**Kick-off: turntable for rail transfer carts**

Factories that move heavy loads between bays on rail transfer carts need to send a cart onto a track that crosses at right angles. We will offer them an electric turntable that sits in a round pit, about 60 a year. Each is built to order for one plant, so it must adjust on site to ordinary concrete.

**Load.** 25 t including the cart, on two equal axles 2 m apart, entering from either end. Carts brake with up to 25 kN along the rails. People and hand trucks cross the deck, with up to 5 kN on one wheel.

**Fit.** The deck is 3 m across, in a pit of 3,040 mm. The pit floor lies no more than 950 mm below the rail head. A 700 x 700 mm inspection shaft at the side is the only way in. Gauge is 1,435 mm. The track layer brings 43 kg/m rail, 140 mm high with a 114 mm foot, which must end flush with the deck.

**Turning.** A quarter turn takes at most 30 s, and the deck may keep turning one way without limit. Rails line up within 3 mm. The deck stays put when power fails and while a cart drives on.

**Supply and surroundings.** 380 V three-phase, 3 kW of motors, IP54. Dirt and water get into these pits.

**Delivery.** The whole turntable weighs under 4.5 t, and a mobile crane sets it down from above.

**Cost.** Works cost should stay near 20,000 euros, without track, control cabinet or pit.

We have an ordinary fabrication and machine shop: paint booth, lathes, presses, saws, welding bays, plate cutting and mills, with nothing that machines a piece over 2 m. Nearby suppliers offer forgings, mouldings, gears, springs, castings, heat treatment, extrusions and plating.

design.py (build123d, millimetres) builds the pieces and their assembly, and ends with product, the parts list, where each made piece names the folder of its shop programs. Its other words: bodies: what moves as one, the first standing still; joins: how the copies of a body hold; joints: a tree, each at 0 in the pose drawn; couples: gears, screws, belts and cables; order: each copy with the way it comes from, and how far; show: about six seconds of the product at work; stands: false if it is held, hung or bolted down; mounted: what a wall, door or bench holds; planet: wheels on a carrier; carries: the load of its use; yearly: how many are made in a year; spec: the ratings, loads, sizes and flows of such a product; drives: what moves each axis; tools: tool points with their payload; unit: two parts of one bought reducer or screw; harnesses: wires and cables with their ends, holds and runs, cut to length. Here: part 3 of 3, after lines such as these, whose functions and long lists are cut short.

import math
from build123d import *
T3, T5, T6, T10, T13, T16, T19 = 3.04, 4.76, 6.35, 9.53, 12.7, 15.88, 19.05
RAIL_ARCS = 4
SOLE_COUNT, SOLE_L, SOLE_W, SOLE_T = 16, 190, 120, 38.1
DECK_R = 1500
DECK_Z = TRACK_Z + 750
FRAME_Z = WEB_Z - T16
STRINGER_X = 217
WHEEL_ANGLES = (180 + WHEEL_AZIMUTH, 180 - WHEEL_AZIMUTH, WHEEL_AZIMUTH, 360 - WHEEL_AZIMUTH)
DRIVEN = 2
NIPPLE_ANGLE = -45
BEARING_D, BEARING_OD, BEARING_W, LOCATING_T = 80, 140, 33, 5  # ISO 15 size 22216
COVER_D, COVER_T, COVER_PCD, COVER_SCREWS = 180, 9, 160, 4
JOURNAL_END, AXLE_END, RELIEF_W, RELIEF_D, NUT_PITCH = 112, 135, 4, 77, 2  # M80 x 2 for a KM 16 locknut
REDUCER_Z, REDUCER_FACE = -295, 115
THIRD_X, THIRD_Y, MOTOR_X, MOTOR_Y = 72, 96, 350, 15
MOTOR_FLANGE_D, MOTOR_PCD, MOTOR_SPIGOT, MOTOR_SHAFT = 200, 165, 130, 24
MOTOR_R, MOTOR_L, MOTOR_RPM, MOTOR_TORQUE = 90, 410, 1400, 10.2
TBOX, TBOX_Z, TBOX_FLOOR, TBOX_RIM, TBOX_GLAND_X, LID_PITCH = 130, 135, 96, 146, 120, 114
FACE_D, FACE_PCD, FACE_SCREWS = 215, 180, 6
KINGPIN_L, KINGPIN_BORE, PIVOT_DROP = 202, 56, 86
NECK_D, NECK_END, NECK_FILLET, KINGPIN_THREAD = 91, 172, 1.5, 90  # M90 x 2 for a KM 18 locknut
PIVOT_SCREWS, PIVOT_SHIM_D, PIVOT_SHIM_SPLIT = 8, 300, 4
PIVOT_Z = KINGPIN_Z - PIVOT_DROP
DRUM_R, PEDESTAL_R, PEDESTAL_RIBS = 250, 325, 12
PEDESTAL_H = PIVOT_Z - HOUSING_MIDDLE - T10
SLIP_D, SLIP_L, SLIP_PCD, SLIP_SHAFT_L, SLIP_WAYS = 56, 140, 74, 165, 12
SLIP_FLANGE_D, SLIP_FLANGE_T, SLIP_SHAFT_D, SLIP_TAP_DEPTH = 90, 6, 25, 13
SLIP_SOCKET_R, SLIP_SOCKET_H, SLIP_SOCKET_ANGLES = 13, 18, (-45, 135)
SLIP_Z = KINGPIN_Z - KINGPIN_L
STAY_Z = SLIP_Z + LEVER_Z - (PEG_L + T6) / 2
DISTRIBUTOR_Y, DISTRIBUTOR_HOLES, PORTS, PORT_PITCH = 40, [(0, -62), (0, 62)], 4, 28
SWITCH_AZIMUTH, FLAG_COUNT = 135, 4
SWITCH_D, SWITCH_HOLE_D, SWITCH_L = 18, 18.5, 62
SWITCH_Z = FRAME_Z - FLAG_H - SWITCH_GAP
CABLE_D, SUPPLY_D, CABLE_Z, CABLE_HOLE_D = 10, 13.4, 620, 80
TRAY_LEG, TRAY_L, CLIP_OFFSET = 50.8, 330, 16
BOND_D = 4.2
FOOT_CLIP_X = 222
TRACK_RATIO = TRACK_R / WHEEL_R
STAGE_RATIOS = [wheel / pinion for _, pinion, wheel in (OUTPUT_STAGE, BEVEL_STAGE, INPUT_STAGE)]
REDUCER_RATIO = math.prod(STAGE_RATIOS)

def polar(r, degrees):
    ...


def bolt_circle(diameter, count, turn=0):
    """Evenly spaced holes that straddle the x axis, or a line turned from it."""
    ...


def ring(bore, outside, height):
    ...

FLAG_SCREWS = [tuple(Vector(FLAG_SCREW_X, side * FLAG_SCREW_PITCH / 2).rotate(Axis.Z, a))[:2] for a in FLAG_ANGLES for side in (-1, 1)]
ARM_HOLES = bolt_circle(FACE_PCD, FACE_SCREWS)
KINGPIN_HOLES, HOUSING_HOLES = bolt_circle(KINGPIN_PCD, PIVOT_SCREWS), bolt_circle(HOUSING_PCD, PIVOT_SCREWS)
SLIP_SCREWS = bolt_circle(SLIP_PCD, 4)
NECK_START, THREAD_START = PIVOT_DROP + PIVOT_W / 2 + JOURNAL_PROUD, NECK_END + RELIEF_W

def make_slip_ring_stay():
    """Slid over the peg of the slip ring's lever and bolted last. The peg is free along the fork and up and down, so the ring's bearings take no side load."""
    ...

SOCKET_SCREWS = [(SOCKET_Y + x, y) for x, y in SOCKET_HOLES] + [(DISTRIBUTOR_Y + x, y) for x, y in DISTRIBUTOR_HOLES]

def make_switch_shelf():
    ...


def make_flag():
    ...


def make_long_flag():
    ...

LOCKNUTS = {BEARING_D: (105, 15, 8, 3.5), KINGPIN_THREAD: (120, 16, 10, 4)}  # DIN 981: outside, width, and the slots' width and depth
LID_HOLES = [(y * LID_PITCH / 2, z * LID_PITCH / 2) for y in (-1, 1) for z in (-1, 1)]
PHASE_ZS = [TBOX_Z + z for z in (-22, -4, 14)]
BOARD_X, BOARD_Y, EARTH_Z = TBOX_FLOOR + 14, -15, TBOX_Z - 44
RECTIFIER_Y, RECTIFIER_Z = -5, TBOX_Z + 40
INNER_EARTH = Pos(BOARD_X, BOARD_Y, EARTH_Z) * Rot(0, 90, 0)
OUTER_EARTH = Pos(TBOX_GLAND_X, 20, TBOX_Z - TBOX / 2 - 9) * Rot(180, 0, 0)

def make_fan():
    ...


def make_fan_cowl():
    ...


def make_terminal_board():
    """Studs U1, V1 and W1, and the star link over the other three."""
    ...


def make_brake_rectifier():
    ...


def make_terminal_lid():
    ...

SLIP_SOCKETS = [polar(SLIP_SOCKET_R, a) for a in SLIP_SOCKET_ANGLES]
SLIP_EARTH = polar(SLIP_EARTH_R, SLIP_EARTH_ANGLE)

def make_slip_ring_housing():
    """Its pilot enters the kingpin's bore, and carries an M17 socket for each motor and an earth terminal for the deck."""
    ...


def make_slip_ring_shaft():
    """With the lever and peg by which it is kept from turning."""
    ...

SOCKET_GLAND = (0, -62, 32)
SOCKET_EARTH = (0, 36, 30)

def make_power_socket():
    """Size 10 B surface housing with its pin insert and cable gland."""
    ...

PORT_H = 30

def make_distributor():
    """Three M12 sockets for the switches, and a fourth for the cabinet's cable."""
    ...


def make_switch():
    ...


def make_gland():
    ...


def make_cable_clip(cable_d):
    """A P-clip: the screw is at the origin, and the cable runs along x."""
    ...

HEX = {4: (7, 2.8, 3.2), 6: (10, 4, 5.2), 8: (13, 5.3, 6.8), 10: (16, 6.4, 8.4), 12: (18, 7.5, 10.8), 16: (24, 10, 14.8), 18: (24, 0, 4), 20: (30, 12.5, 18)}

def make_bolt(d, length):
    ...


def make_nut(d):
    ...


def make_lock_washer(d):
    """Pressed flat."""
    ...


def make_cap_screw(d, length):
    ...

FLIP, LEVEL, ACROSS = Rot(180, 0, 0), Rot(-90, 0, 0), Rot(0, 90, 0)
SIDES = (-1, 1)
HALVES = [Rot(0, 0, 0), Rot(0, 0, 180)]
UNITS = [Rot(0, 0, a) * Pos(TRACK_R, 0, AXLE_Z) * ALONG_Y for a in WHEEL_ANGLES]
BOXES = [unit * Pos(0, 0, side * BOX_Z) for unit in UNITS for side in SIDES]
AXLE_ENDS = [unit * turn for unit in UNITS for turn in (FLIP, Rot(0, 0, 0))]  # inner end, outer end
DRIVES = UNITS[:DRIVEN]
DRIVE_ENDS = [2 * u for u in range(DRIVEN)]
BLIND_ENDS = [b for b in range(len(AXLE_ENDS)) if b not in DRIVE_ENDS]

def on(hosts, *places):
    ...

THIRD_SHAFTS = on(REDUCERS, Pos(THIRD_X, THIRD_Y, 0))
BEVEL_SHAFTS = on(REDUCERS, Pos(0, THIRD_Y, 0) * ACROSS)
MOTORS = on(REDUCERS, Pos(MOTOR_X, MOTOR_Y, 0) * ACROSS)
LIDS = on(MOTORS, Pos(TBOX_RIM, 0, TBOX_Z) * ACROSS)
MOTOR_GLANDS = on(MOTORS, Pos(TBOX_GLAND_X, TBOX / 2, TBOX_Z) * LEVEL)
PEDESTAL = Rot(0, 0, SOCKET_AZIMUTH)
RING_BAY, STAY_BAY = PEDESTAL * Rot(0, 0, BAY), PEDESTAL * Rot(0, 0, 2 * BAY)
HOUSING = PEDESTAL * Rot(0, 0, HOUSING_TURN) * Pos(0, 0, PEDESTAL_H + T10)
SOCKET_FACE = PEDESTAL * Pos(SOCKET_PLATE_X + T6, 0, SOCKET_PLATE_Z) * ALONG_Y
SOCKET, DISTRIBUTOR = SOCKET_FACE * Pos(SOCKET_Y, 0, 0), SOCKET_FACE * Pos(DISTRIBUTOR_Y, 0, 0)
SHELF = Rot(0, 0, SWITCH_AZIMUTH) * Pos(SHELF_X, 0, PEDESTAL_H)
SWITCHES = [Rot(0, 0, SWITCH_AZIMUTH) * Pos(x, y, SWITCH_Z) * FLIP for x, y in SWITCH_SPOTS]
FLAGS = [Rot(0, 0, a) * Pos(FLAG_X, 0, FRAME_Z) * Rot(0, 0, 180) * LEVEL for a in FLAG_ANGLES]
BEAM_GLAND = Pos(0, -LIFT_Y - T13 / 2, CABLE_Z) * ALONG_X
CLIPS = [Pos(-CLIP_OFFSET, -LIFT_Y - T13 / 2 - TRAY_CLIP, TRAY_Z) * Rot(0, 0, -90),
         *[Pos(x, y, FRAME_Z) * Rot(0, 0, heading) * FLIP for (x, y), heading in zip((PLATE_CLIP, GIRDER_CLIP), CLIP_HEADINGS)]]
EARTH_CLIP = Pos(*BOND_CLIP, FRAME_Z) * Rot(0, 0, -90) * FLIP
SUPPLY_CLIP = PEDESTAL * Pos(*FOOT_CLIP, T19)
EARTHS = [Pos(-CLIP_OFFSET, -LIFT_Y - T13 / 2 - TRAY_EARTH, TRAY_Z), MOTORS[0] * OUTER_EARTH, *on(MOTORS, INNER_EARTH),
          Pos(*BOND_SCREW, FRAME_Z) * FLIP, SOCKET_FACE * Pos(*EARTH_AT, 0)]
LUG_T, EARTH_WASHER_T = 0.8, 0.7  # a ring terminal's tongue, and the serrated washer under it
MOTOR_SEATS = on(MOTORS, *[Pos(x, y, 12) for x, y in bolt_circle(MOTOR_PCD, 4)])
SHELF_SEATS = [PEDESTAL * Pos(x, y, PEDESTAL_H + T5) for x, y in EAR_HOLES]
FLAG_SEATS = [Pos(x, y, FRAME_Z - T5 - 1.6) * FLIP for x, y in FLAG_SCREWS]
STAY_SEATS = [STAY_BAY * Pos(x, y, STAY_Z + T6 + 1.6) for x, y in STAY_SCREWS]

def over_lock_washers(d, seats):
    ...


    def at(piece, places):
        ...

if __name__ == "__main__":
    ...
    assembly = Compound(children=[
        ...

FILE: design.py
        *at(make_fan(), on(MOTORS, Pos(0, 0, 340))),  # Motor fan
        *at(make_fan_cowl(), MOTORS),  # Fan cowl
        *at(make_terminal_board(), MOTORS),  # Terminal board
        *at(make_nut(4), on(MOTORS, *[Pos(BOARD_X + LUG_T, BOARD_Y, z) * ACROSS for z in PHASE_ZS])),  # Terminal nut
        *at(make_brake_rectifier(), on(MOTORS, Pos(TBOX_FLOOR, RECTIFIER_Y, RECTIFIER_Z))),  # Brake rectifier
        *at(make_terminal_lid(), LIDS),  # Terminal lid
        *at(make_cap_screw(5, 16), on(LIDS, *[Pos(x, y, 5) for x, y in LID_HOLES])),  # Lid screw
        *at(make_lock_washer(10), MOTOR_SEATS),  # Motor lock washer
        *at(make_bolt(10, 30), over_lock_washers(10, MOTOR_SEATS)),  # Motor bolt

        Pos(0, 0, SLIP_Z) * make_slip_ring_housing(),  # Slip ring housing-1
        STAY_BAY * Pos(0, 0, SLIP_Z) * make_slip_ring_shaft(),  # Slip ring shaft-1
        *at(make_cap_screw(6, 16), [Pos(x, y, SLIP_Z - SLIP_FLANGE_T) * FLIP for x, y in SLIP_SCREWS]),  # Slip ring screw
        STAY_BAY * Pos(0, 0, STAY_Z) * make_slip_ring_stay(),  # Slip ring stay-1
        *at(ring(8.4, 16, 1.6), on(STAY_SEATS, Pos(0, 0, -1.6))),  # Stay washer
        *at(make_lock_washer(8), STAY_SEATS),  # Stay lock washer
        *at(make_bolt(8, 20), over_lock_washers(8, STAY_SEATS)),  # Stay screw
        *at(make_gland(), [*MOTOR_GLANDS, BEAM_GLAND]),  # Cable gland
        *at(make_cable_clip(CABLE_D), CLIPS),  # Cable clip
        EARTH_CLIP * make_cable_clip(BOND_D),  # Earth clip-1
        SUPPLY_CLIP * make_cable_clip(SUPPLY_D),  # Supply clip-1
        *at(make_bolt(6, 10), on([*CLIPS, EARTH_CLIP, SUPPLY_CLIP], Pos(0, 0, 2))),  # Clip screw
        *at(ring(6.4, 11, EARTH_WASHER_T), EARTHS),  # Earth washer
        *at(make_bolt(6, 10), [earth * Pos(0, 0, EARTH_WASHER_T + LUG_T) for earth in EARTHS]),  # Earth screw
        SOCKET * make_power_socket(),  # Power socket-1
        DISTRIBUTOR * make_distributor(),  # Sensor distributor-1
        *at(make_cap_screw(5, 12), [SOCKET_FACE * Pos(x, y, 6) for x, y in SOCKET_SCREWS]),  # Socket screw
        SHELF * make_switch_shelf(),  # Switch shelf-1
        *at(make_lock_washer(8), SHELF_SEATS),  # Shelf lock washer
        *at(make_bolt(8, 20), over_lock_washers(8, SHELF_SEATS)),  # Shelf screw
        *at(make_switch(), SWITCHES),  # Proximity switch
        *at(make_nut(SWITCH_D), [switch * Pos(0, 0, SWITCH_Z - PEDESTAL_H + z) for switch in SWITCHES for z in (-T5 - HEX[SWITCH_D][2], 0)]),  # Switch nut
        *at(make_flag(), FLAGS[1::2]),  # Flag
        *at(make_long_flag(), FLAGS[::2]),  # Long flag
        *at(ring(8.4, 16, 1.6), [Pos(x, y, FRAME_Z - T5) * FLIP for x, y in FLAG_SCREWS]),  # Flag washer
        *at(make_lock_washer(8), FLAG_SEATS),  # Flag lock washer
        *at(make_bolt(8, 20), over_lock_washers(8, FLAG_SEATS)),  # Flag screw
    ])


# The product

YELLOW, DARK, DRIVE_GREY = "#f7d100 paint", "#27333f paint", "#8795a6 paint"
S235, S355, C45, CRMO = "mild steel S235", "structural steel S355", "steel C45", "alloy steel 42CrMo4"
UP, DOWN = [0, 0, 1], [0, 0, -1]


def point(place, x=0, y=0, z=0):
    return list((place * Pos(x, y, z)).position)


def way(place, x=0, y=0, z=0):
    return list((place * Pos(x, y, z)).position - place.position)


def copies(name, count, batch=0):
    """The names of one batch of copies: copies("Dowel", 2, 1) is Dowel-3 and Dowel-4."""
    return [f"{name}-{batch * count + k + 1}" for k in range(count)]


def made(material, finish, *names):
    return {name: {"folder": name.lower().replace(" ", "_"), "material": material, "finish": finish} for name in names}


def bought(name, grams, finish="steel", material="steel", **more):
    return {"bought": name, "grams": grams, "finish": finish, "material": material, **more}


def thread(d, pitch, start, end, male=False):
    return {"male": male, "d": d, "pitch": pitch, "from": list(start), "to": list(end)}


def tapped(d, pitch, places, z0, z1):
    return [thread(d, pitch, (x, y, z0), (x, y, z1)) for x, y in places]


PIVOT_BEARING = "spherical roller bearing 23024-2CS, 120 x 180 x 46, sealed and greased for life"
ROLLER_BEARING = "spherical roller bearing 22216 E, 80 x 140 x 33"
GEAR_UNIT = "helical-bevel reducer KA87, 198:1, 2700 N m, hollow shaft 60, IEC 90 adapter"
BRAKE_MOTOR = "three-phase brake motor 90L-4 B5, 380 V 1.5 kW 3.7 A, 1400 rpm, IP55, 12 N m spring brake"
SLIP_RING = "slip ring, 12 ways, 500 V 15 A, IP54, with two M17 sockets, an earth terminal, a lead and a torque lever"

pieces = {
    **made(S235, YELLOW, "Middle plate", "Side plate", "Side skirt", "End skirt"),
    **made(S355, YELLOW, "Pocket cover", "Well cover"),
    **made(S355, DARK, "Channel floor", "Inner web", "Outer web", "Diaphragm plate", "Girder flange", "Cross beam", "Gland beam", "Beam flange", "Stringer",
           "Centre plate", "Pivot seat", "Pivot housing", "Lifting rib", "Wheel pad", "Lug plate", "Lug rib", "Torque lug", "Torque arm",
           "Bracket top", "Bracket web", "Seat plate"),
    **made(S235, DARK, "Middle wall", "Bay wall", "Inner end wall", "Outer end wall", "Pocket cheek", "Pocket tab", "Long rib", "Short rib", "Sleeve half", "Cable tray",
           "Seat key", "Back plate", "Front plate", "Bracket rib", "Sole plate", "Drum", "Foot ring", "Pedestal rib", "Pedestal flange",
           "Slip ring stay", "Stay ledge", "Socket plate", "Open cover", "Blind cover", "Drive cover", "Well rim", "Well floor", "Bracket gusset"),
    **made(S235, "zinc steel", "Wheel shim", "Pivot shim", "Switch shelf", "Flag", "Long flag"),
    **made(CRMO, DARK, "Rail arc"),
    **made(C45, "blackened steel", "Spacer", "Torque pin", "End washer", "Kingpin", "Thrust ring", "Kingpin nose"),
    **made(CRMO, "steel", "Drive axle", "Idler axle"),
    **made(CRMO, DARK, "Wheel"),
    **made("cast steel", DARK, "Bearing box"),
    "Pivot inner ring": bought(PIVOT_BEARING, 2600),
    "Pivot outer ring": bought(PIVOT_BEARING, 1600),
    "Disc spring": bought("disc spring DIN 2093 B 180, 180 x 92 x 6, free height 11.1", 885, "blackened steel", "spring steel"),
    "Kingpin locknut": bought("locknut KM 18, M90 x 2", 560, threads=tapped(KINGPIN_THREAD, NUT_PITCH, [(0, 0)], 0, LOCKNUTS[KINGPIN_THREAD][1])),
    "Kingpin tab washer": bought("tab washer MB 18", 62),
    "Bearing inner ring": bought(ROLLER_BEARING, 1300),
    "Bearing outer ring": bought(ROLLER_BEARING, 800),
    "Locating ring": bought("locating ring FRB 5/140", 105),
    "Locknut": bought("locknut KM 16, M80 x 2", 400, threads=tapped(BEARING_D, NUT_PITCH, [(0, 0)], 0, LOCKNUTS[BEARING_D][1])),
    "Tab washer": bought("tab washer MB 16", 46),
    "Lip seal": bought("shaft seal DIN 3760 A 100 x 120 x 12 NBR", 60, "black rubber", "rubber NBR"),
    "Drive seal": bought("shaft seal DIN 3760 A 70 x 90 x 10 NBR", 35, "black rubber", "rubber NBR"),
    "Grease nipple": bought("grease nipple DIN 71412 A M10 x 1", 8, "zinc steel", threads=[thread(10, 1, (0, 0, 0), (0, 0, -7), True)]),
    "Wheel key": bought("parallel key DIN 6885 A 25 x 14 x 70", 178),
    "Drive key": bought("parallel key DIN 6885 A 18 x 11 x 160", 243),
    "Dowel": bought("dowel pin ISO 8735 16 m6 x 45, with M8 extractor thread", 66),
    "Dowel keeper": bought("large washer ISO 7093 10.5 x 30 x 2.5", 12, "zinc steel"),
    "Rubber bush": bought("bonded rubber bush 25 x 55 x 70 with steel sleeves", 520, "black rubber", "rubber NR"),
    "Pin washer": {"bought": "ISO7089 M16"},
    "Pin clip": {"bought": "DIN6799 12"},
    "Reducer case": bought(GEAR_UNIT, 71000, DARK, "cast iron", threads=[
        *tapped(12, 1.75, ARM_HOLES, -REDUCER_FACE, 20 - REDUCER_FACE),
        *[thread(10, 1.5, (MOTOR_X, MOTOR_Y + y, z), (MOTOR_X - 22, MOTOR_Y + y, z)) for y, z in bolt_circle(MOTOR_PCD, 4)]]),
    "Reducer output shaft": bought(GEAR_UNIT, 18500),
    "Reducer third shaft": bought(GEAR_UNIT, 4500),
    "Reducer bevel shaft": bought(GEAR_UNIT, 4200),
    "Reducer input shaft": bought(GEAR_UNIT, 1200),
    "Motor frame": bought(BRAKE_MOTOR, 13000, DRIVE_GREY, "cast iron", threads=[
        *[thread(5, 0.8, (TBOX_RIM, y, TBOX_Z + z), (TBOX_RIM - 16, y, TBOX_Z + z)) for y, z in LID_HOLES],
        *[thread(6, 1, point(earth), point(earth, z=-12)) for earth in (INNER_EARTH, OUTER_EARTH)],
        thread(20, 1.5, (TBOX_GLAND_X, TBOX / 2, TBOX_Z), (TBOX_GLAND_X, TBOX / 2 - 6, TBOX_Z))]),
    "Motor stator": bought(BRAKE_MOTOR, 9000, "copper"),
    "Motor rotor": bought(BRAKE_MOTOR, 5800),
    "Motor bearing": bought(BRAKE_MOTOR, 130),
    "Motor key": bought(BRAKE_MOTOR, 17),
    "Brake magnet": bought(BRAKE_MOTOR, 3600, "blackened steel"),
    "Brake disc": bought(BRAKE_MOTOR, 450),
    "Motor fan": bought(BRAKE_MOTOR, 120, "black plastic", "PP"),
    "Fan cowl": bought(BRAKE_MOTOR, 1300, DRIVE_GREY),
    "Terminal board": bought(BRAKE_MOTOR, 70, "brown plastic", "bakelite",
                             threads=[thread(4, 0.7, (BOARD_X, BOARD_Y, z), (BOARD_X + 10, BOARD_Y, z), True) for z in PHASE_ZS]),
    "Brake rectifier": bought(BRAKE_MOTOR, 40, "black plastic", "PA6-GF30 V0"),
    "Terminal lid": bought("terminal box lid with gasket, frame 90", 230, "aluminium", "aluminium A380"),
    "Slip ring housing": bought(SLIP_RING, 620, "aluminium", "aluminium 6061-T6"),

    "Slip ring shaft": bought(SLIP_RING, 700, "brass"),
    "Power socket": bought("heavy-duty connector 10 B, 10 poles and PE, 500 V 16 A, surface housing with gland, IP65", 330, "grey paint", "aluminium A380"),
    "Sensor distributor": bought("M12 passive distributor, 3 ports and trunk, 24 V 4 A, IP67", 90, "black plastic", "PBT-GF30"),
    "Proximity switch": bought("inductive proximity sensor M18, flush, range 8 mm, PNP 24 V, M12 plug, IP67", 55, "nickel", "brass C360",
                               threads=[thread(SWITCH_D, 1, (0, 0, 0), (0, 0, SWITCH_L - 12), True)]),
    "Switch nut": bought("sensor nut M18 x 1", 8, "nickel", "brass C360", threads=tapped(SWITCH_D, 1, [(0, 0)], 0, HEX[SWITCH_D][2])),
    "Cable gland": bought("EMC cable gland M20 x 1.5, IP68", 45, "nickel", "brass C360", threads=[thread(20, 1.5, (0, 0, 0), (0, 0, -9), True)]),
    "Earth washer": bought("serrated lock washer DIN 6798 A 6.4", 0.4, "zinc steel"),
    "Cable clip": bought("rubber-lined P-clip DIN 3016, 10 x 15", 9, "zinc steel"),
    "Earth clip": bought("rubber-lined P-clip DIN 3016, 4 x 15", 6, "zinc steel"),
    "Supply clip": bought("rubber-lined P-clip DIN 3016, 13 x 15", 11, "zinc steel"),
    **{f"{where} lock washer": bought(f"split lock washer DIN 127 B {d}", grams, "blackened steel") for where, d, grams in (
        ("Pad", 20, 15), ("Box", 20, 15), ("End", 20, 15), ("Arm", 12, 4), ("Motor", 10, 2.5), ("Keeper", 10, 2.5),
        ("Shelf", 8, 1.6), ("Flag", 8, 1.6), ("Stay", 8, 1.6))},
    **{name: {"bought": size} for name, size in {
        "Housing screw": "ISO4017 M16x55", "Housing washer": "ISO7089 M16", "Kingpin screw": "ISO4017 M16x40", "Kingpin washer": "ISO7089 M16",
        "Clip stud": "ROD M20x100", "Stay washer": "ISO7089 M8", "Stay screw": "ISO4017 M8x20",
        "Pad washer": "ISO7089 M20", "Pad bolt": "ISO4017 M20x50", "Cover screw": "ISO4017 M8x20", "Box bolt": "ISO4017 M20x80",
        "Box washer": "ISO7089 M20", "Box nut": "ISO4032 M20", "End bolt": "ISO4017 M20x50", "Arm bolt": "ISO4017 M12x35",
        "Motor bolt": "ISO4017 M10x30", "Lid screw": "ISO4762 M5x16", "Terminal nut": "ISO4032 M4", "Slip ring screw": "ISO4762 M6x16", "Deck cover screw": "ISO4762 M6x16",
        "Clip screw": "ISO4017 M6x10", "Earth screw": "ISO4017 M6x10", "Socket screw": "ISO4762 M5x12", "Shelf screw": "ISO4017 M8x20",
        "Flag washer": "ISO7089 M8", "Flag screw": "ISO4017 M8x20", "Keeper screw": "ISO4017 M10x20"}.items()},
}
for name in ("Clip stud", "Box bolt", "Box washer", "Box nut", "Cover screw"):
    pieces[name]["finish"] = DARK
NUT_THREADS = [thread(BEARING_D, NUT_PITCH, (0, 0, s * AXLE_END), (0, 0, s * (JOURNAL_END + RELIEF_W)), True) for s in SIDES]
pieces["Drive axle"]["threads"] = pieces["Idler axle"]["threads"] = NUT_THREADS
pieces["Kingpin"]["threads"] = [thread(KINGPIN_THREAD, NUT_PITCH, (0, 0, KINGPIN_L), (0, 0, THREAD_START), True)]

AXLES = [*copies("Drive axle", DRIVEN), *copies("Idler axle", len(UNITS) - DRIVEN)]
WHEEL_BODIES = ["drive wheel", "rear drive wheel", "rear right idler", "front right idler"]
TRAINS = [[where + shaft for shaft in ("drive wheel", "third shaft", "bevel shaft", "rotor")] for where in ("", "rear ")]
RAIL_UNDER = [f"Rail arc-{int(a * RAIL_ARCS // 360) + 1}" for a in WHEEL_ANGLES]

# What turns with the deck, and how many of each
DECK_COUNTS = {
    "Middle plate": 1, "Side plate": 2, "Side skirt": 2, "End skirt": 2, "Channel floor": 2, "Middle wall": 4, "Bay wall": 8, "Inner end wall": 4,
    "Outer end wall": 4, "Pocket cheek": 32, "Pocket tab": 16, "Pocket cover": 16, "Well cover": 4, "Deck cover screw": 24, "Clip stud": 16, "Inner web": 2, "Outer web": 2, "Diaphragm plate": 14, "Girder flange": 2, "Cross beam": 3,
    "Gland beam": 1, "Beam flange": 2, "Stringer": 2, "Centre plate": 1, "Long rib": 2, "Short rib": 4, "Lifting rib": 4, "Sleeve half": 8, "Wheel pad": 4,
    "Lug plate": 1, "Lug rib": 1, "Cable tray": 1, "Pivot seat": 1, "Kingpin": 1, "Kingpin washer": PIVOT_SCREWS, "Kingpin screw": PIVOT_SCREWS,
    "Well rim": 8, "Well floor": 8, "Thrust ring": 1, "Disc spring": 4, "Kingpin nose": 1, "Kingpin tab washer": 1, "Kingpin locknut": 1, "Bracket gusset": 8,
    "Pivot inner ring": 1, "Bracket top": 4, "Bracket web": 8, "Seat plate": 8, "Seat key": 16, "Back plate": 4, "Front plate": 4, "Bracket rib": 16,
    "Wheel shim": 8, "Dowel": 8, "Pad washer": 16, "Pad lock washer": 16, "Pad bolt": 16, "Bearing outer ring": 8, "Locating ring": 8, "Bearing box": 8,
    "Open cover": 8, "Lip seal": 8, "Blind cover": len(BLIND_ENDS), "Cover screw": 16 * COVER_SCREWS, "Grease nipple": 8, "Box bolt": 16,
    "Box washer": 16, "Box lock washer": 16, "Box nut": 16, "Slip ring housing": 1, "Slip ring screw": 4, "Cable gland": 3, "Cable clip": 3, "Clip screw": 4,
    "Earth clip": 1, "Earth washer": 5, "Earth screw": 5, "Dowel keeper": 8, "Keeper lock washer": 8, "Keeper screw": 8,
    "Flag": 2, "Long flag": 2, "Flag washer": 2 * FLAG_COUNT, "Flag lock washer": 2 * FLAG_COUNT, "Flag screw": 2 * FLAG_COUNT,
    **{name: DRIVEN * count for name, count in {
        "Drive cover": 1, "Drive seal": 1, "Reducer case": 1, "Torque arm": 1, "Arm lock washer": FACE_SCREWS, "Arm bolt": FACE_SCREWS, "Rubber bush": 1,
        "Torque lug": 2, "Torque pin": 1, "Pin washer": 1, "Pin clip": 1, "Motor frame": 1, "Motor stator": 1, "Motor bearing": 2, "Brake magnet": 1, "Fan cowl": 1,
        "Terminal board": 1, "Terminal nut": 3, "Brake rectifier": 1, "Terminal lid": 1, "Lid screw": 4, "Motor lock washer": 4, "Motor bolt": 4}.items()},
}
# What turns with each shaft of a drive
TRAIN_PIECES = [("Reducer output shaft", "Drive key", "End washer", "End lock washer", "End bolt"), ("Reducer third shaft",), ("Reducer bevel shaft",),
                ("Reducer input shaft", "Motor rotor", "Motor key", "Brake disc", "Motor fan")]

bodies = {
    "base": ["Drum-1"],
    "deck": [copy for name, count in DECK_COUNTS.items() for copy in copies(name, count)],
    **{body: [AXLES[u], f"Wheel-{u + 1}", f"Wheel key-{u + 1}", *[c for name in ("Spacer", "Bearing inner ring", "Tab washer", "Locknut") for c in copies(name, 2, u)]]
       for u, body in enumerate(WHEEL_BODIES)},
}
for n, train in enumerate(TRAINS, 1):
    for body, names in zip(train, TRAIN_PIECES):
        bodies[body] = bodies.get(body, []) + [f"{name}-{n}" for name in names]


def parts_of(unit, u=0):
    return [copy for name, piece in pieces.items() if piece.get("bought") == unit for copy in copies(name, 2 if name == "Motor bearing" else 1, u)]


def joined(how, host, *others):
    return [[other, host, how] for other in others]


def put(names, source=None, travel=0):
    return {"put": [names] if isinstance(names, str) else names, **({"from": source, "travel": travel} if source else {})}


def lead(names, *moves):
    """A step with several straight moves, from the place outward."""
    return {"put": names, "path": moves}


def channel_walls(g):
    return [*copies("Middle wall", 2, g), *copies("Bay wall", 4, g), *copies("Inner end wall", 2, g), *copies("Outer end wall", 2, g)]


def outer_ribs(g):
    return [f"Long rib-{g + 1}", *copies("Short rib", 2, g), *copies("Lifting rib", 2, g)]


BEAMS = [*copies("Cross beam", 3), "Gland beam-1"]


def half_deck_welds(g):
    """MAG fillet welds of one girder and what lies outside it; the channel walls are stitch welded. The skirt carries the rail ends,
    so both webs are welded to it over their full height. Beads are not drawn"""
    n, walls = g + 1, channel_walls(g)
    inner_walls = [walls[k] for k in (0, 2, 3, 6, 7)]
    return [
        *joined("weld", f"Channel floor-{n}", *walls, *copies("Pocket cheek", 16, g), *copies("Clip stud", 8, g),
                f"Inner web-{n}", f"Outer web-{n}", *copies("Diaphragm plate", 7, g), *copies("End skirt", 2)),
        *joined("weld", f"Inner web-{n}", *copies("Diaphragm plate", 7, g), *BEAMS, *copies("End skirt", 2), *copies("Pocket tab", 8, g)[1::2]),
        *joined("weld", f"Outer web-{n}", *copies("Diaphragm plate", 7, g), *outer_ribs(g), f"Side skirt-{n}", *copies("Pocket tab", 8, g)[::2]),
        *joined("weld", f"Girder flange-{n}", f"Inner web-{n}", f"Outer web-{n}", "Centre plate-1", *copies("Beam flange", 2), *copies("End skirt", 2), f"Side skirt-{n}"),
        *joined("weld", "Middle plate-1", f"Inner web-{n}", *inner_walls, f"End skirt-{n}", f"Stringer-{n}"),
        *joined("weld", f"Side plate-{n}", f"Outer web-{n}", *[w for w in walls if w not in inner_walls], *outer_ribs(g), f"Side skirt-{n}"),
        *joined("weld", f"Side skirt-{n}", *copies("End skirt", 2), *outer_ribs(g)),
        *joined("weld", f"Stringer-{n}", *BEAMS[2:], "Centre plate-1"),
        *joined("weld", f"Cross beam-{n}", f"Beam flange-{n}"),
    ]


def well_welds(k):
    rims, sleeves, floors = (copies(name, 2, k) for name in ("Well rim", "Sleeve half", "Well floor"))
    return [*joined("weld", f"Side plate-{k // 2 + 1}", *rims, *sleeves), *joined("weld", f"Lifting rib-{k + 1}", *sleeves, *floors),
            *[[floor, sleeve, "weld"] for floor, sleeve in zip(floors, sleeves)]]


def unit_joins(u):
    """The bracket is MAG welded; the wheel, keys, bearings and seals are pressed, and the dowels tapped in."""
    n = u + 1
    out = [
        *joined("weld", f"Girder flange-{1 if math.cos(math.radians(WHEEL_ANGLES[u])) > 0 else 2}", f"Wheel pad-{n}"),
        *joined("weld", f"Bracket top-{n}", *copies("Bracket web", 2, u), f"Back plate-{n}", f"Front plate-{n}"),
        *joined("press", AXLES[u], f"Wheel-{n}", f"Wheel key-{n}", *copies("Bearing inner ring", 2, u)),
        *joined("press", f"Wheel pad-{n}", *copies("Dowel", 2, u)),
        *joined("press", f"Bracket top-{n}", *copies("Dowel", 2, u)),
    ]
    for b in (2 * u, 2 * u + 1):
        ribs, gusset = copies("Bracket rib", 2, b), f"Bracket gusset-{b + 1}"
        out += joined("weld", f"Bracket web-{b + 1}", f"Seat plate-{b + 1}", *ribs, gusset, f"Back plate-{n}", f"Front plate-{n}")
        out += joined("weld", f"Seat plate-{b + 1}", *copies("Seat key", 2, b), *ribs, gusset, f"Front plate-{n}")
        out += joined("weld", f"Back plate-{n}", *ribs) + joined("weld", f"Bracket top-{n}", gusset)
        out += joined("press", f"Open cover-{b + 1}", f"Lip seal-{b + 1}")
    if u < DRIVEN:
        out += [[f"{part}-{n}", f"{host}-{n}", "press"] for part, host in (("Drive seal", "Drive cover"), ("Drive key", "Drive axle"), ("Rubber bush", "Torque arm"))]
    return out


SOLES_AN_ARC = SOLE_COUNT // RAIL_ARCS
# Bolts are grade 8.8.
# Cover and pivot screws go in with thread-locking compound, and the short seams round the pockets are welded too; neither is listed
joins = [
    *[[f"Sole plate-{(a * SOLES_AN_ARC + k) % SOLE_COUNT + 1}", f"Rail arc-{a + 1}", "weld"] for a in range(RAIL_ARCS) for k in range(SOLES_AN_ARC + 1)],
    *joined("weld", "Drum-1", "Foot ring-1", "Pedestal flange-1", *copies("Pedestal rib", PEDESTAL_RIBS)),
    *joined("weld", "Pedestal flange-1", *copies("Pedestal rib", PEDESTAL_RIBS)),
    *joined("weld", "Stay ledge-1", "Pedestal rib-2", "Pedestal rib-3"),
    *joined("weld", "Socket plate-1", "Pedestal rib-1", f"Pedestal rib-{PEDESTAL_RIBS}"),
    *half_deck_welds(0), *half_deck_welds(1),
    *joined("weld", "Middle plate-1", *BEAMS),
    *joined("weld", "Centre plate-1", *BEAMS[2:], "Pivot seat-1"),
    *joined("weld", "Gland beam-1", "Cable tray-1"),
    *joined("weld", "Girder flange-2", *copies("Torque lug", 2)),
    *joined("weld", "Lug rib-1", "Cross beam-1", "Cross beam-3"),
    *joined("weld", "Lug plate-1", "Lug rib-1", "Centre plate-1", "Beam flange-1", *copies("Torque lug", 2, 1)),
    *[join for k in range(4) for join in well_welds(k)],
    *[join for u in range(4) for join in unit_joins(u)],
    ["Pivot outer ring-1", "Pivot housing-1", "press"],
]


def girder_steps(g):
    n = g + 1
    return {"group": f"girder {n}", "steps": [
        put(f"Channel floor-{n}"), put(copies("Clip stud", 8, g), UP, 30), put(channel_walls(g), UP, 20), put(copies("Pocket cheek", 16, g), UP, 150),
        put(f"Inner web-{n}", way(HALVES[g], x=-1), 30), put(f"Outer web-{n}", way(HALVES[g], x=1), 30),
        put(copies("Pocket tab", 8, g), UP, 30), put(copies("Diaphragm plate", 7, g), DOWN, 150), put(f"Girder flange-{n}", DOWN, 30)]}


def bracket_steps(u):
    n, unit, keys = u + 1, UNITS[u], copies("Seat key", 4, u)
    return {"group": f"bracket {n}", "steps": [
        put(f"Bracket top-{n}"), put(copies("Bracket web", 2, u), DOWN, 30), put(copies("Seat plate", 2, u), way(unit, 1, -1), 300),
        put(keys[::2], DOWN, 300), put(keys[1::2], way(unit, x=1), 360),
        put(f"Back plate-{n}", way(unit, x=-1), 100), put(f"Front plate-{n}", way(unit, x=1), 100),
        *[put([*copies("Bracket rib", 2, b), f"Bracket gusset-{b + 1}"], way(AXLE_ENDS[b], z=1), 50) for b in (2 * u, 2 * u + 1)]]}


def axle_end_steps(b):
    """All that goes over one end of an axle. Odd ends are the outer ones, with the located bearing."""
    n, out, back = b + 1, way(AXLE_ENDS[b], z=1), way(AXLE_ENDS[b], z=-1)
    if b in DRIVE_ENDS:
        far, k = 400, b // 2 + 1
        end_cover = [{"group": f"drive cover {k}", "steps": [put(f"Drive cover-{k}"), put(f"Drive seal-{k}", back, 40)]}, put(f"@drive cover {k}", out, far)]
    else:
        far, end_cover = 120, [put(f"Blind cover-{BLIND_ENDS.index(b) + 1}", out, 40)]
    rings = [[put(name, out, far)] if b % 2 else [] for name in copies("Locating ring", 2, b // 2)]
    return [
        {"group": f"open cover {n}", "steps": [put(f"Open cover-{n}"), put(f"Lip seal-{n}", out, 40)]},
        {"group": f"box {n}", "steps": [put(f"Bearing box-{n}"), put(f"@open cover {n}", back, 40), put(copies("Cover screw", COVER_SCREWS, 2 * b), back, 30),
                                        put(f"Grease nipple-{n}", way(BOXES[b], *polar(1, NIPPLE_ANGLE)), 30)]},
        put(f"Spacer-{n}", out, far), put(f"@box {n}", out, far), *rings[0],
        put([f"Bearing inner ring-{n}", f"Bearing outer ring-{n}"], out, far), put(f"Tab washer-{n}", out, far), put(f"Locknut-{n}", out, far), *rings[1],
        *end_cover, put(copies("Cover screw", COVER_SCREWS, 2 * b + 1), out, 30)]


INWARD, TO_TAIL = [way(drive, z=-1) for drive in DRIVES], [way(drive, x=1) for drive in DRIVES]


def drive_steps(u):
    n, inward, motor = u + 1, INWARD[u], MOTORS[u]
    return [
        put(f"Drive key-{n}", TO_TAIL[u], 30), put(parts_of(GEAR_UNIT, u), inward, 260),
        put(f"End washer-{n}", inward, 20), put(f"End lock washer-{n}", inward, 20), put(f"End bolt-{n}", inward, 60),
        {"group": f"torque arm {n}", "steps": [put(f"Torque arm-{n}"), put(f"Rubber bush-{n}", inward, 50)]},
        put(f"@torque arm {n}", inward, 60), put(copies("Arm lock washer", FACE_SCREWS, u), inward, 20), put(copies("Arm bolt", FACE_SCREWS, u), inward, 40),
        put(parts_of(BRAKE_MOTOR, u), TO_TAIL[u], 70), put(f"Cable gland-{n}", UP, 20),
        *[lead([copy], way(motor, z=lift), way(motor, x, y)) for name, lift in (("Motor lock washer", 10), ("Motor bolt", 30.5))
          for copy, (x, y) in zip(copies(name, 4, u), bolt_circle(MOTOR_PCD, 4))]]


def torque_pin_steps(u):
    n = u + 1
    return [put(f"Torque pin-{n}", INWARD[u], 140), put(f"Pin washer-{n}", way(DRIVES[u], z=1), 20), put(f"Pin clip-{n}", way(DRIVES[u], x=-1), 80)]


def terminal_steps(u):
    inward = INWARD[u]
    return [put(f"Earth washer-{u + 3}", inward, 50), put([*copies("Terminal nut", 3, u), f"Earth screw-{u + 3}"], inward, 50),
            put(f"Terminal lid-{u + 1}", inward, 30), put(copies("Lid screw", 4, u), inward, 30)]


def unit_steps(u):
    n, unit, bolts = u + 1, UNITS[u], copies("Box bolt", 4, u)
    return {"group": f"wheel unit {n}", "steps": [
        bracket_steps(u), put(f"@bracket {n}"),
        {"group": f"wheel set {n}", "steps": [put(AXLES[u]), put(f"Wheel key-{n}", way(unit, x=1), 30), put(f"Wheel-{n}", way(unit, z=-1), 480 if u < DRIVEN else 200),
                                              *axle_end_steps(2 * u), *axle_end_steps(2 * u + 1)]},
        put(f"@wheel set {n}", way(unit, 1, -2), 400),
        *[put(copies(name, 2, b), way(AXLE_ENDS[b], z=1), 70) for b in (2 * u, 2 * u + 1) for name in ("Box washer", "Box lock washer", "Box nut")],
        put(bolts[::2], DOWN, 250), put(bolts[1::2], way(unit, x=1), 250),
        *(drive_steps(u) if u < DRIVEN else [])]}


# The deck is built face down, turned over, and lowered on pedestal and ring rail.
DECK_FRAME_STEPS = [
    put(["Middle plate-1", *copies("Side plate", 2)]),
    girder_steps(0), put("@girder 1", DOWN, 50), girder_steps(1), put("@girder 2", DOWN, 50),
    put(BEAMS[2], [0, 1, 0], 1200), put(BEAMS[3], [0, -1, 0], 1200), put(BEAMS[0], [0, 1, 0], 600), put(BEAMS[1], [0, -1, 0], 600),
    put(copies("Stringer", 2), DOWN, 300), put(["Cable tray-1", "Lug rib-1"], DOWN, 120),
    *[lead(outer_ribs(g), way(HALVES[g], x=18), [0, 0, -300]) for g in (0, 1)],
    *[put(copies(name, 8), DOWN, 300) for name in ("Well rim", "Sleeve half", "Well floor")],
    put(["Centre plate-1", *copies("Beam flange", 2)], DOWN, 40), put("Lug plate-1", DOWN, 40),
    *[put(f"End skirt-{g + 1}", way(HALVES[g], y=1), 500) for g in (0, 1)], *[put(f"Side skirt-{g + 1}", way(HALVES[g], x=1), 700) for g in (0, 1)],
    put(["Pivot seat-1", *copies("Wheel pad", 4), *copies("Torque lug", 2 * DRIVEN)], DOWN, 60)]

DECK_STEPS = [
    {"group": "deck frame", "steps": DECK_FRAME_STEPS}, put("@deck frame"),
    lead(["Cable gland-3"], [0, -100, 0], [80, 0, 0], [0, 0, -200]),
    *[lead(names, [0, 0, 30], [80, 0, 0], [0, 0, -200]) for names in (["Cable clip-1", "Earth washer-1"], ["Clip screw-1", "Earth screw-1"])],
    put([*copies("Cable clip", 3)[1:], "Earth clip-1", "Earth washer-5"], DOWN, 30), put([*copies("Clip screw", 4)[1:], "Earth screw-5"], DOWN, 30),
    put("Kingpin-1", DOWN, 120), put(copies("Kingpin washer", PIVOT_SCREWS), DOWN, 20), put(copies("Kingpin screw", PIVOT_SCREWS), DOWN, 60),
    {"group": "pivot bearing", "steps": [put("Pivot housing-1"), put(parts_of(PIVOT_BEARING), DOWN, 90)]},
    put("@pivot bearing", DOWN, 150),
    # With the thrust ring on the journal's end, the locknut is run up by hand until the springs have no play, and locked by its tab.
    *[put(name, DOWN, 102) for name in ("Thrust ring-1", *copies("Disc spring", 4), "Kingpin nose-1", "Kingpin tab washer-1", "Kingpin locknut-1")],
    put(copies("Wheel shim", 8), DOWN, 40),
    *[step for u in range(4) for step in (unit_steps(u), put(f"@wheel unit {u + 1}", DOWN, 120))],
    put(copies("Pad washer", 16), DOWN, 20), put(copies("Pad lock washer", 16), DOWN, 20), put(copies("Pad bolt", 16), DOWN, 60), put(copies("Dowel", 8), DOWN, 60),
    *[put(copies(name, 8), DOWN, 30) for name in ("Dowel keeper", "Keeper lock washer", "Keeper screw")],
    *torque_pin_steps(0), *torque_pin_steps(1),
    put([*copies("Flag", 2), *copies("Long flag", 2)], DOWN, 120), *[put(copies(name, 2 * FLAG_COUNT), DOWN, 30) for name in ("Flag washer", "Flag lock washer", "Flag screw")],
    *[lead([name], way(DRIVES[0], x=-20), way(DRIVES[0], z=-80)) for name in ("Earth washer-2", "Earth screw-2")],
    *terminal_steps(0), *terminal_steps(1)]

FROM_SOCKETS = way(SOCKET_FACE, z=1)
SWITCH_NUTS = copies("Switch nut", 2 * len(SWITCHES))
order = [
    # In the open pit
    {"group": "pedestal", "steps": [put("Drum-1"), put("Foot ring-1", DOWN, 40), put(copies("Pedestal rib", PEDESTAL_RIBS), UP, 420), put("Pedestal flange-1", UP, 30),
                                    put("Socket plate-1", FROM_SOCKETS, 60), put("Stay ledge-1", way(STAY_BAY, x=1), 80)]},
    put("@pedestal"),
    {"group": "ring rail", "steps": [put(copies("Sole plate", SOLE_COUNT)), *[put(arc, UP, 80) for arc in copies("Rail arc", RAIL_ARCS)]]},
    put("@ring rail", UP, 450),
    *[lead([name], [0, 0, 20], way(PEDESTAL, -FOOT_CLIP_X), [0, 0, 450]) for name in ("Supply clip-1", "Clip screw-5")],
    put(["Power socket-1", "Sensor distributor-1", "Earth washer-6"], FROM_SOCKETS, 50), put([*copies("Socket screw", 6), "Earth screw-6"], FROM_SOCKETS, 60),
    put("Switch shelf-1", UP, 20), put(copies("Shelf lock washer", 2), UP, 20), put(copies("Shelf screw", 2), UP, 30),
    put(copies("Proximity switch", len(SWITCHES)), UP, 60), put(SWITCH_NUTS[::2], UP, 50), put(SWITCH_NUTS[1::2], DOWN, 40),
    # The deck is lowered on its wheels, with the pivot housing hanging on the kingpin.
    {"group": "deck", "steps": DECK_STEPS}, put("@deck", UP, 450),
    # From the inspection shaft, over the pedestal's flange
    *[put(shim, way(HOUSING, x=side), PEDESTAL_R + 15) for shim, side in zip(copies("Pivot shim", 2), (1, -1))],
    *[lead([copy], [0, 0, lift], way(HOUSING, x, y)) for name, lift in (("Housing washer", 5), ("Housing screw", 56))
      for copy, (x, y) in zip(copies(name, PIVOT_SCREWS), HOUSING_HOLES)],
    # Through the drum's openings
    lead(parts_of(SLIP_RING), [0, 0, -48], way(RING_BAY, x=400)), put(copies("Slip ring screw", 4), DOWN, 30),
    put("Slip ring stay-1", way(STAY_BAY, x=1), 320), *[put(copies(name, 2), UP, 30) for name in ("Stay washer", "Stay lock washer", "Stay screw")],
    # Once the shackles are off and the track layer has clipped the rails down
    put([*copies("Pocket cover", 16), *copies("Well cover", 4)], UP, 30), put(copies("Deck cover screw", 24), UP, 30),
]

# Supplies, all from the floor cabinet, whose stop circuit cuts the first two and so lets the brakes close:
#   an inverter for each motor, both on one speed reference and behind a 10 A breaker, 3 x 380 V, overload trip at 3.7 A, limit at 5.2 A:
#     power socket 1-3 (front) and 6-8 (rear), Supply cable, slip ring, that motor's cable, studs U1 V1 W1
#   brake contactor behind 2 A fuses, 380 V, 0.2 A each: power socket 4, 5 (front) and 9, 10 (rear), the same cables, brake rectifiers
#   PLC behind a 1 A fuse, 24 V, 0.08 A: sensor distributor, the three Switch cables, proximity switches
#   earth: power socket PE, a bond to the pedestal, and two cores and two rings in parallel. From these, one wire to the deck's centre plate
#     and one core to each motor's earth stud, so that no motor or plug lies in the deck's earth path
CORES = [("U", "black", 3.7), ("V", "brown", 3.7), ("W", "grey", 3.7), ("BRAKE_A", "white", 0.2), ("BRAKE_B", "red", 0.2)]
EARTH_CORE = ("PE", "green-yellow", 0)
BOND = "4 mm2 green-yellow"


def motor_cores(u):
    return [(f"{net}{u + 1}", colour, amps) for net, colour, amps in CORES]


def power_cable(cores, d, start, end):
    return {"kind": f"{len(cores)}x1.5 screened cable 600 V", "d": d, "from": start, "to": end,
            "cores": [[net, str(k), str(k), colour, amps] for k, (net, colour, amps) in enumerate(cores, 1)]}


def clip_hold(copy, place, cable_d=CABLE_D):
    return {"by": copy, "at": point(place, 0, CLIP_OFFSET, cable_d / 2 + 2), "along": way(place, x=1)}


def earth_end(k, out):
    return {"on": f"Earth screw-{k + 1}", "by": "ring M6", "at": point(EARTHS[k], z=EARTH_WASHER_T), "out": out, "row": way(EARTHS[k], z=1)}


def motor_cable(name, u, holds, run):
    """Its bow over the kingpin lets the plug be drawn out of the bore. The two plugs are coded differently."""
    n, motor, gland, cores = u + 1, MOTORS[u], MOTOR_GLANDS[u], [*motor_cores(u), EARTH_CORE]
    return {"name": name, "after": "Flag screw-1",
            "ends": {"ring": {"on": "Slip ring housing-1", "by": "M17 6", "at": [*SLIP_SOCKETS[u], SLIP_Z + SLIP_SOCKET_H], "out": UP, "keyed": f"coding {n}"},
                     "jacket": {"body": "deck", "by": "strip", "at": point(gland, z=-16), "along": DOWN},
                     **{phase: {"on": f"Terminal board-{n}", "by": "ring M4", "at": point(motor, BOARD_X, BOARD_Y, z), "out": UP, "row": INWARD[u]} for phase, z in zip("uvw", PHASE_ZS)},
                     "pe": earth_end(u + 2, UP),
                     "brake": {"on": f"Brake rectifier-{n}", "by": "ferrule", "at": point(motor, TBOX_FLOOR + 18, RECTIFIER_Y, RECTIFIER_Z), "out": UP, "row": TO_TAIL[u], "pitch": 7.5}},
            "holds": {**holds, "box": {"by": f"Cable gland-{n}", "at": point(gland, z=8), "along": DOWN}},
            "runs": [["ring", *run, "box", 24, "jacket"], ["jacket", 61, "u"], ["jacket", 56, "v"], ["jacket", 58, "w"], ["jacket", 75, "pe"], ["jacket", 70, "brake"]],
            "cables": [power_cable(cores, CABLE_D, "ring", "jacket")],
            "wires": [[net, f"jacket.{k}", to, f"1.5 mm2 {colour} 600 V", amps]
                      for k, ((net, colour, amps), to) in enumerate(zip(cores, ("u.1", "v.1", "w.1", "brake.1", "brake.2", "pe.1")), 1)]}


def switch_cable(name, k, length):
    port = point(DISTRIBUTOR, 0, ((PORTS - 1) / 2 - k) * PORT_PITCH, PORT_H)
    return {"name": f"Switch {name}", "after": SWITCH_NUTS[-1],
            "ends": {"switch": {"on": f"Proximity switch-{k + 1}", "by": "M12 4", "at": point(SWITCHES[k], z=SWITCH_L), "out": DOWN, "keyed": "marker sleeve"},
                     "port": {"on": "Sensor distributor-1", "by": "M12 4", "at": port, "out": FROM_SOCKETS, "keyed": "marker sleeve"}},
            "runs": [["switch", length, "port"]],
            "cables": [{"kind": "3x0.34 cable", "from": "switch", "to": "port",
                        "cores": [["+24V", "1", "1", "brown", 0.025], ["0V", "3", "3", "blue", 0.025], [name, "4", "4", "black", 0.01]]}]}


harnesses = [
    motor_cable("Motor", 0, {"beam": {"by": "Cable gland-3", "at": point(BEAM_GLAND, z=8), "along": [0, -1, 0]}, "tray": clip_hold("Cable clip-1", CLIPS[0])},
                [607, [0, -20, 620], [0, -130, 700], "beam", 275, "tray", 470]),
    motor_cable("Rear motor", 1, {"plate": clip_hold("Cable clip-2", CLIPS[1]), "girder": clip_hold("Cable clip-3", CLIPS[2])},
                [817, [-20, 10, 620], [-STRINGER_X, 45, 680], [-400, 90, 540], "plate", 230, "girder", 315]),
    {"name": "Supply",
     "ends": {"ring": {"on": "Slip ring shaft-1", "by": "lead", "at": [0, 0, SLIP_Z - SLIP_SHAFT_L], "out": DOWN},
              # The jacket runs into the socket's gland; its cores end on screw terminals inside, drawn as a fixed lead
              "socket": {"on": "Power socket-1", "by": "lead", "at": point(SOCKET, *SOCKET_GLAND), "out": DOWN}},
     "holds": {"foot": clip_hold("Supply clip-1", SUPPLY_CLIP, SUPPLY_D)},
     "runs": [["ring", 277, "foot", 205, "socket"]],
     "cables": [power_cable([*motor_cores(0), *motor_cores(1), EARTH_CORE, EARTH_CORE], SUPPLY_D, "socket", "ring")]},
    {"name": "Pedestal earth", "after": "Earth screw-6",
     "ends": {"socket": {"on": "Power socket-1", "by": "ferrule", "at": point(SOCKET, *SOCKET_EARTH), "out": UP},
              "plate": earth_end(5, UP)},
     "runs": [["socket", 80, "plate"]], "wires": [["PE", "socket.1", "plate.1", BOND]]},
    {"name": "Deck earth", "after": "Flag screw-1",
     "ends": {"ring": {"on": "Slip ring housing-1", "by": "ferrule", "at": [*SLIP_EARTH, SLIP_Z + SLIP_SOCKET_H], "out": UP}, "deck": earth_end(4, [0, -1, 0])},
     "holds": {"clip": clip_hold("Earth clip-1", EARTH_CLIP, BOND_D)},
     "runs": [["ring", 912, [20, 15, 620], [STRINGER_X, 30, 680], [400, 130, 540], "clip", 76, "deck"]], "wires": [["PE", "ring.1", "deck.1", BOND]]},
    {"name": "Motor bond", "after": "Flag screw-1",
     "ends": {"motor": earth_end(1, UP), "tray": earth_end(0, [0, -1, 0])},
     "runs": [["motor", 450, "tray"]], "wires": [["PE", "motor.1", "tray.1", BOND]]},
    switch_cable("S1", 0, 135), switch_cable("S2", 1, 160), switch_cable("S3", 2, 188),
]

WHEEL_TORQUE = MOTOR_TORQUE * REDUCER_RATIO * 0.94  # N m, after three stages
QUARTER_TURN = 90 * TRACK_RATIO  # degrees of the drive wheel

product = {
    "name": "Electric turntable for rail transfer carts, 3 m, 25 t",
    "yearly": 60,
    "pieces": pieces,
    "bodies": bodies,
    "joins": joins,
    "joints": [
        {"name": "deck rotation", "type": "hinge", "on": "base", "moves": "deck", "at": [0, 0, PIVOT_Z], "axis": UP},
        *[{"name": body, "type": "hinge", "on": "deck", "moves": body, "at": point(unit), "axis": way(unit, z=-1)} for body, unit in zip(WHEEL_BODIES, UNITS)],
        *[{"name": body, "type": "hinge", "on": "deck", "moves": body, "at": at, "axis": axis} for u, (_, third, bevel, rotor) in enumerate(TRAINS)
          for body, at, axis in ((third, point(THIRD_SHAFTS[u]), INWARD[u]), (bevel, point(BEVEL_SHAFTS[u], z=180), TO_TAIL[u]), (rotor, point(MOTORS[u]), TO_TAIL[u]))],
    ],
    # The deck is the carrier of four wheels that roll on the fixed ring rail, so all turn alike. Here the other three follow the front drive wheel
    "couples": [
        {"follows": "deck rotation", "drive": "drive wheel", "ratio": 1 / TRACK_RATIO, "between": [RAIL_UNDER[0], "Wheel-1"], "friction": True, "planet": True},
        *[{"follows": WHEEL_BODIES[u], "drive": "drive wheel", "ratio": 1, "between": [f"Wheel-{u + 1}", RAIL_UNDER[u]], "friction": True, "planet": True} for u in (1, 2, 3)],
        *[{"follows": train[k + 1], "drive": train[k], "ratio": sense * STAGE_RATIOS[k], "between": [f"{TRAIN_PIECES[k + 1][0]}-{n}", f"{TRAIN_PIECES[k][0]}-{n}"], "unit": True}
          for n, train in enumerate(TRAINS, 1) for k, sense in enumerate((-1, 1, -1))],
    ],
    # Rolling 28 t and the hold-down's 64 kN takes 890 N m, which either wheel gives alone. The peak is the inverter's limit, set to the reducer's rating.
    "drives": [{"joint": train[0], "by": [f"Motor stator-{n}", f"Motor rotor-{n}"], "rated": round(WHEEL_TORQUE), "peak": 2700,
                "speed": round(MOTOR_RPM * 6 / REDUCER_RATIO, 1), "brake": True} for n, train in enumerate(TRAINS, 1)],
    # The cart stands on rails that the track layer clips into the channels; the tool point is the middle of the deck
    "tools": [{"on": "Middle plate-1", "at": [0, 0, DECK_Z], "payload_kg": 25000}],
    "carries": [{"on": copies("Channel floor", 2), "newtons": 245000}],
    "harnesses": harnesses,
    "order": order,
    "show": [{"move": {"drive wheel": QUARTER_TURN}, "seconds": 2}, {"move": {"drive wheel": 2 * QUARTER_TURN}, "seconds": 2}, {"move": {"drive wheel": 0}, "seconds": 3}],
    "stands": False,
    "mounted": ["Foot ring-1", *copies("Sole plate", SOLE_COUNT)],
    "spec": {"size": [2 * DECK_R, 2 * DECK_R, DECK_Z], "grams": 3289000, "volts": 380, "watts": DRIVEN * 1500, "ip": 54},
}
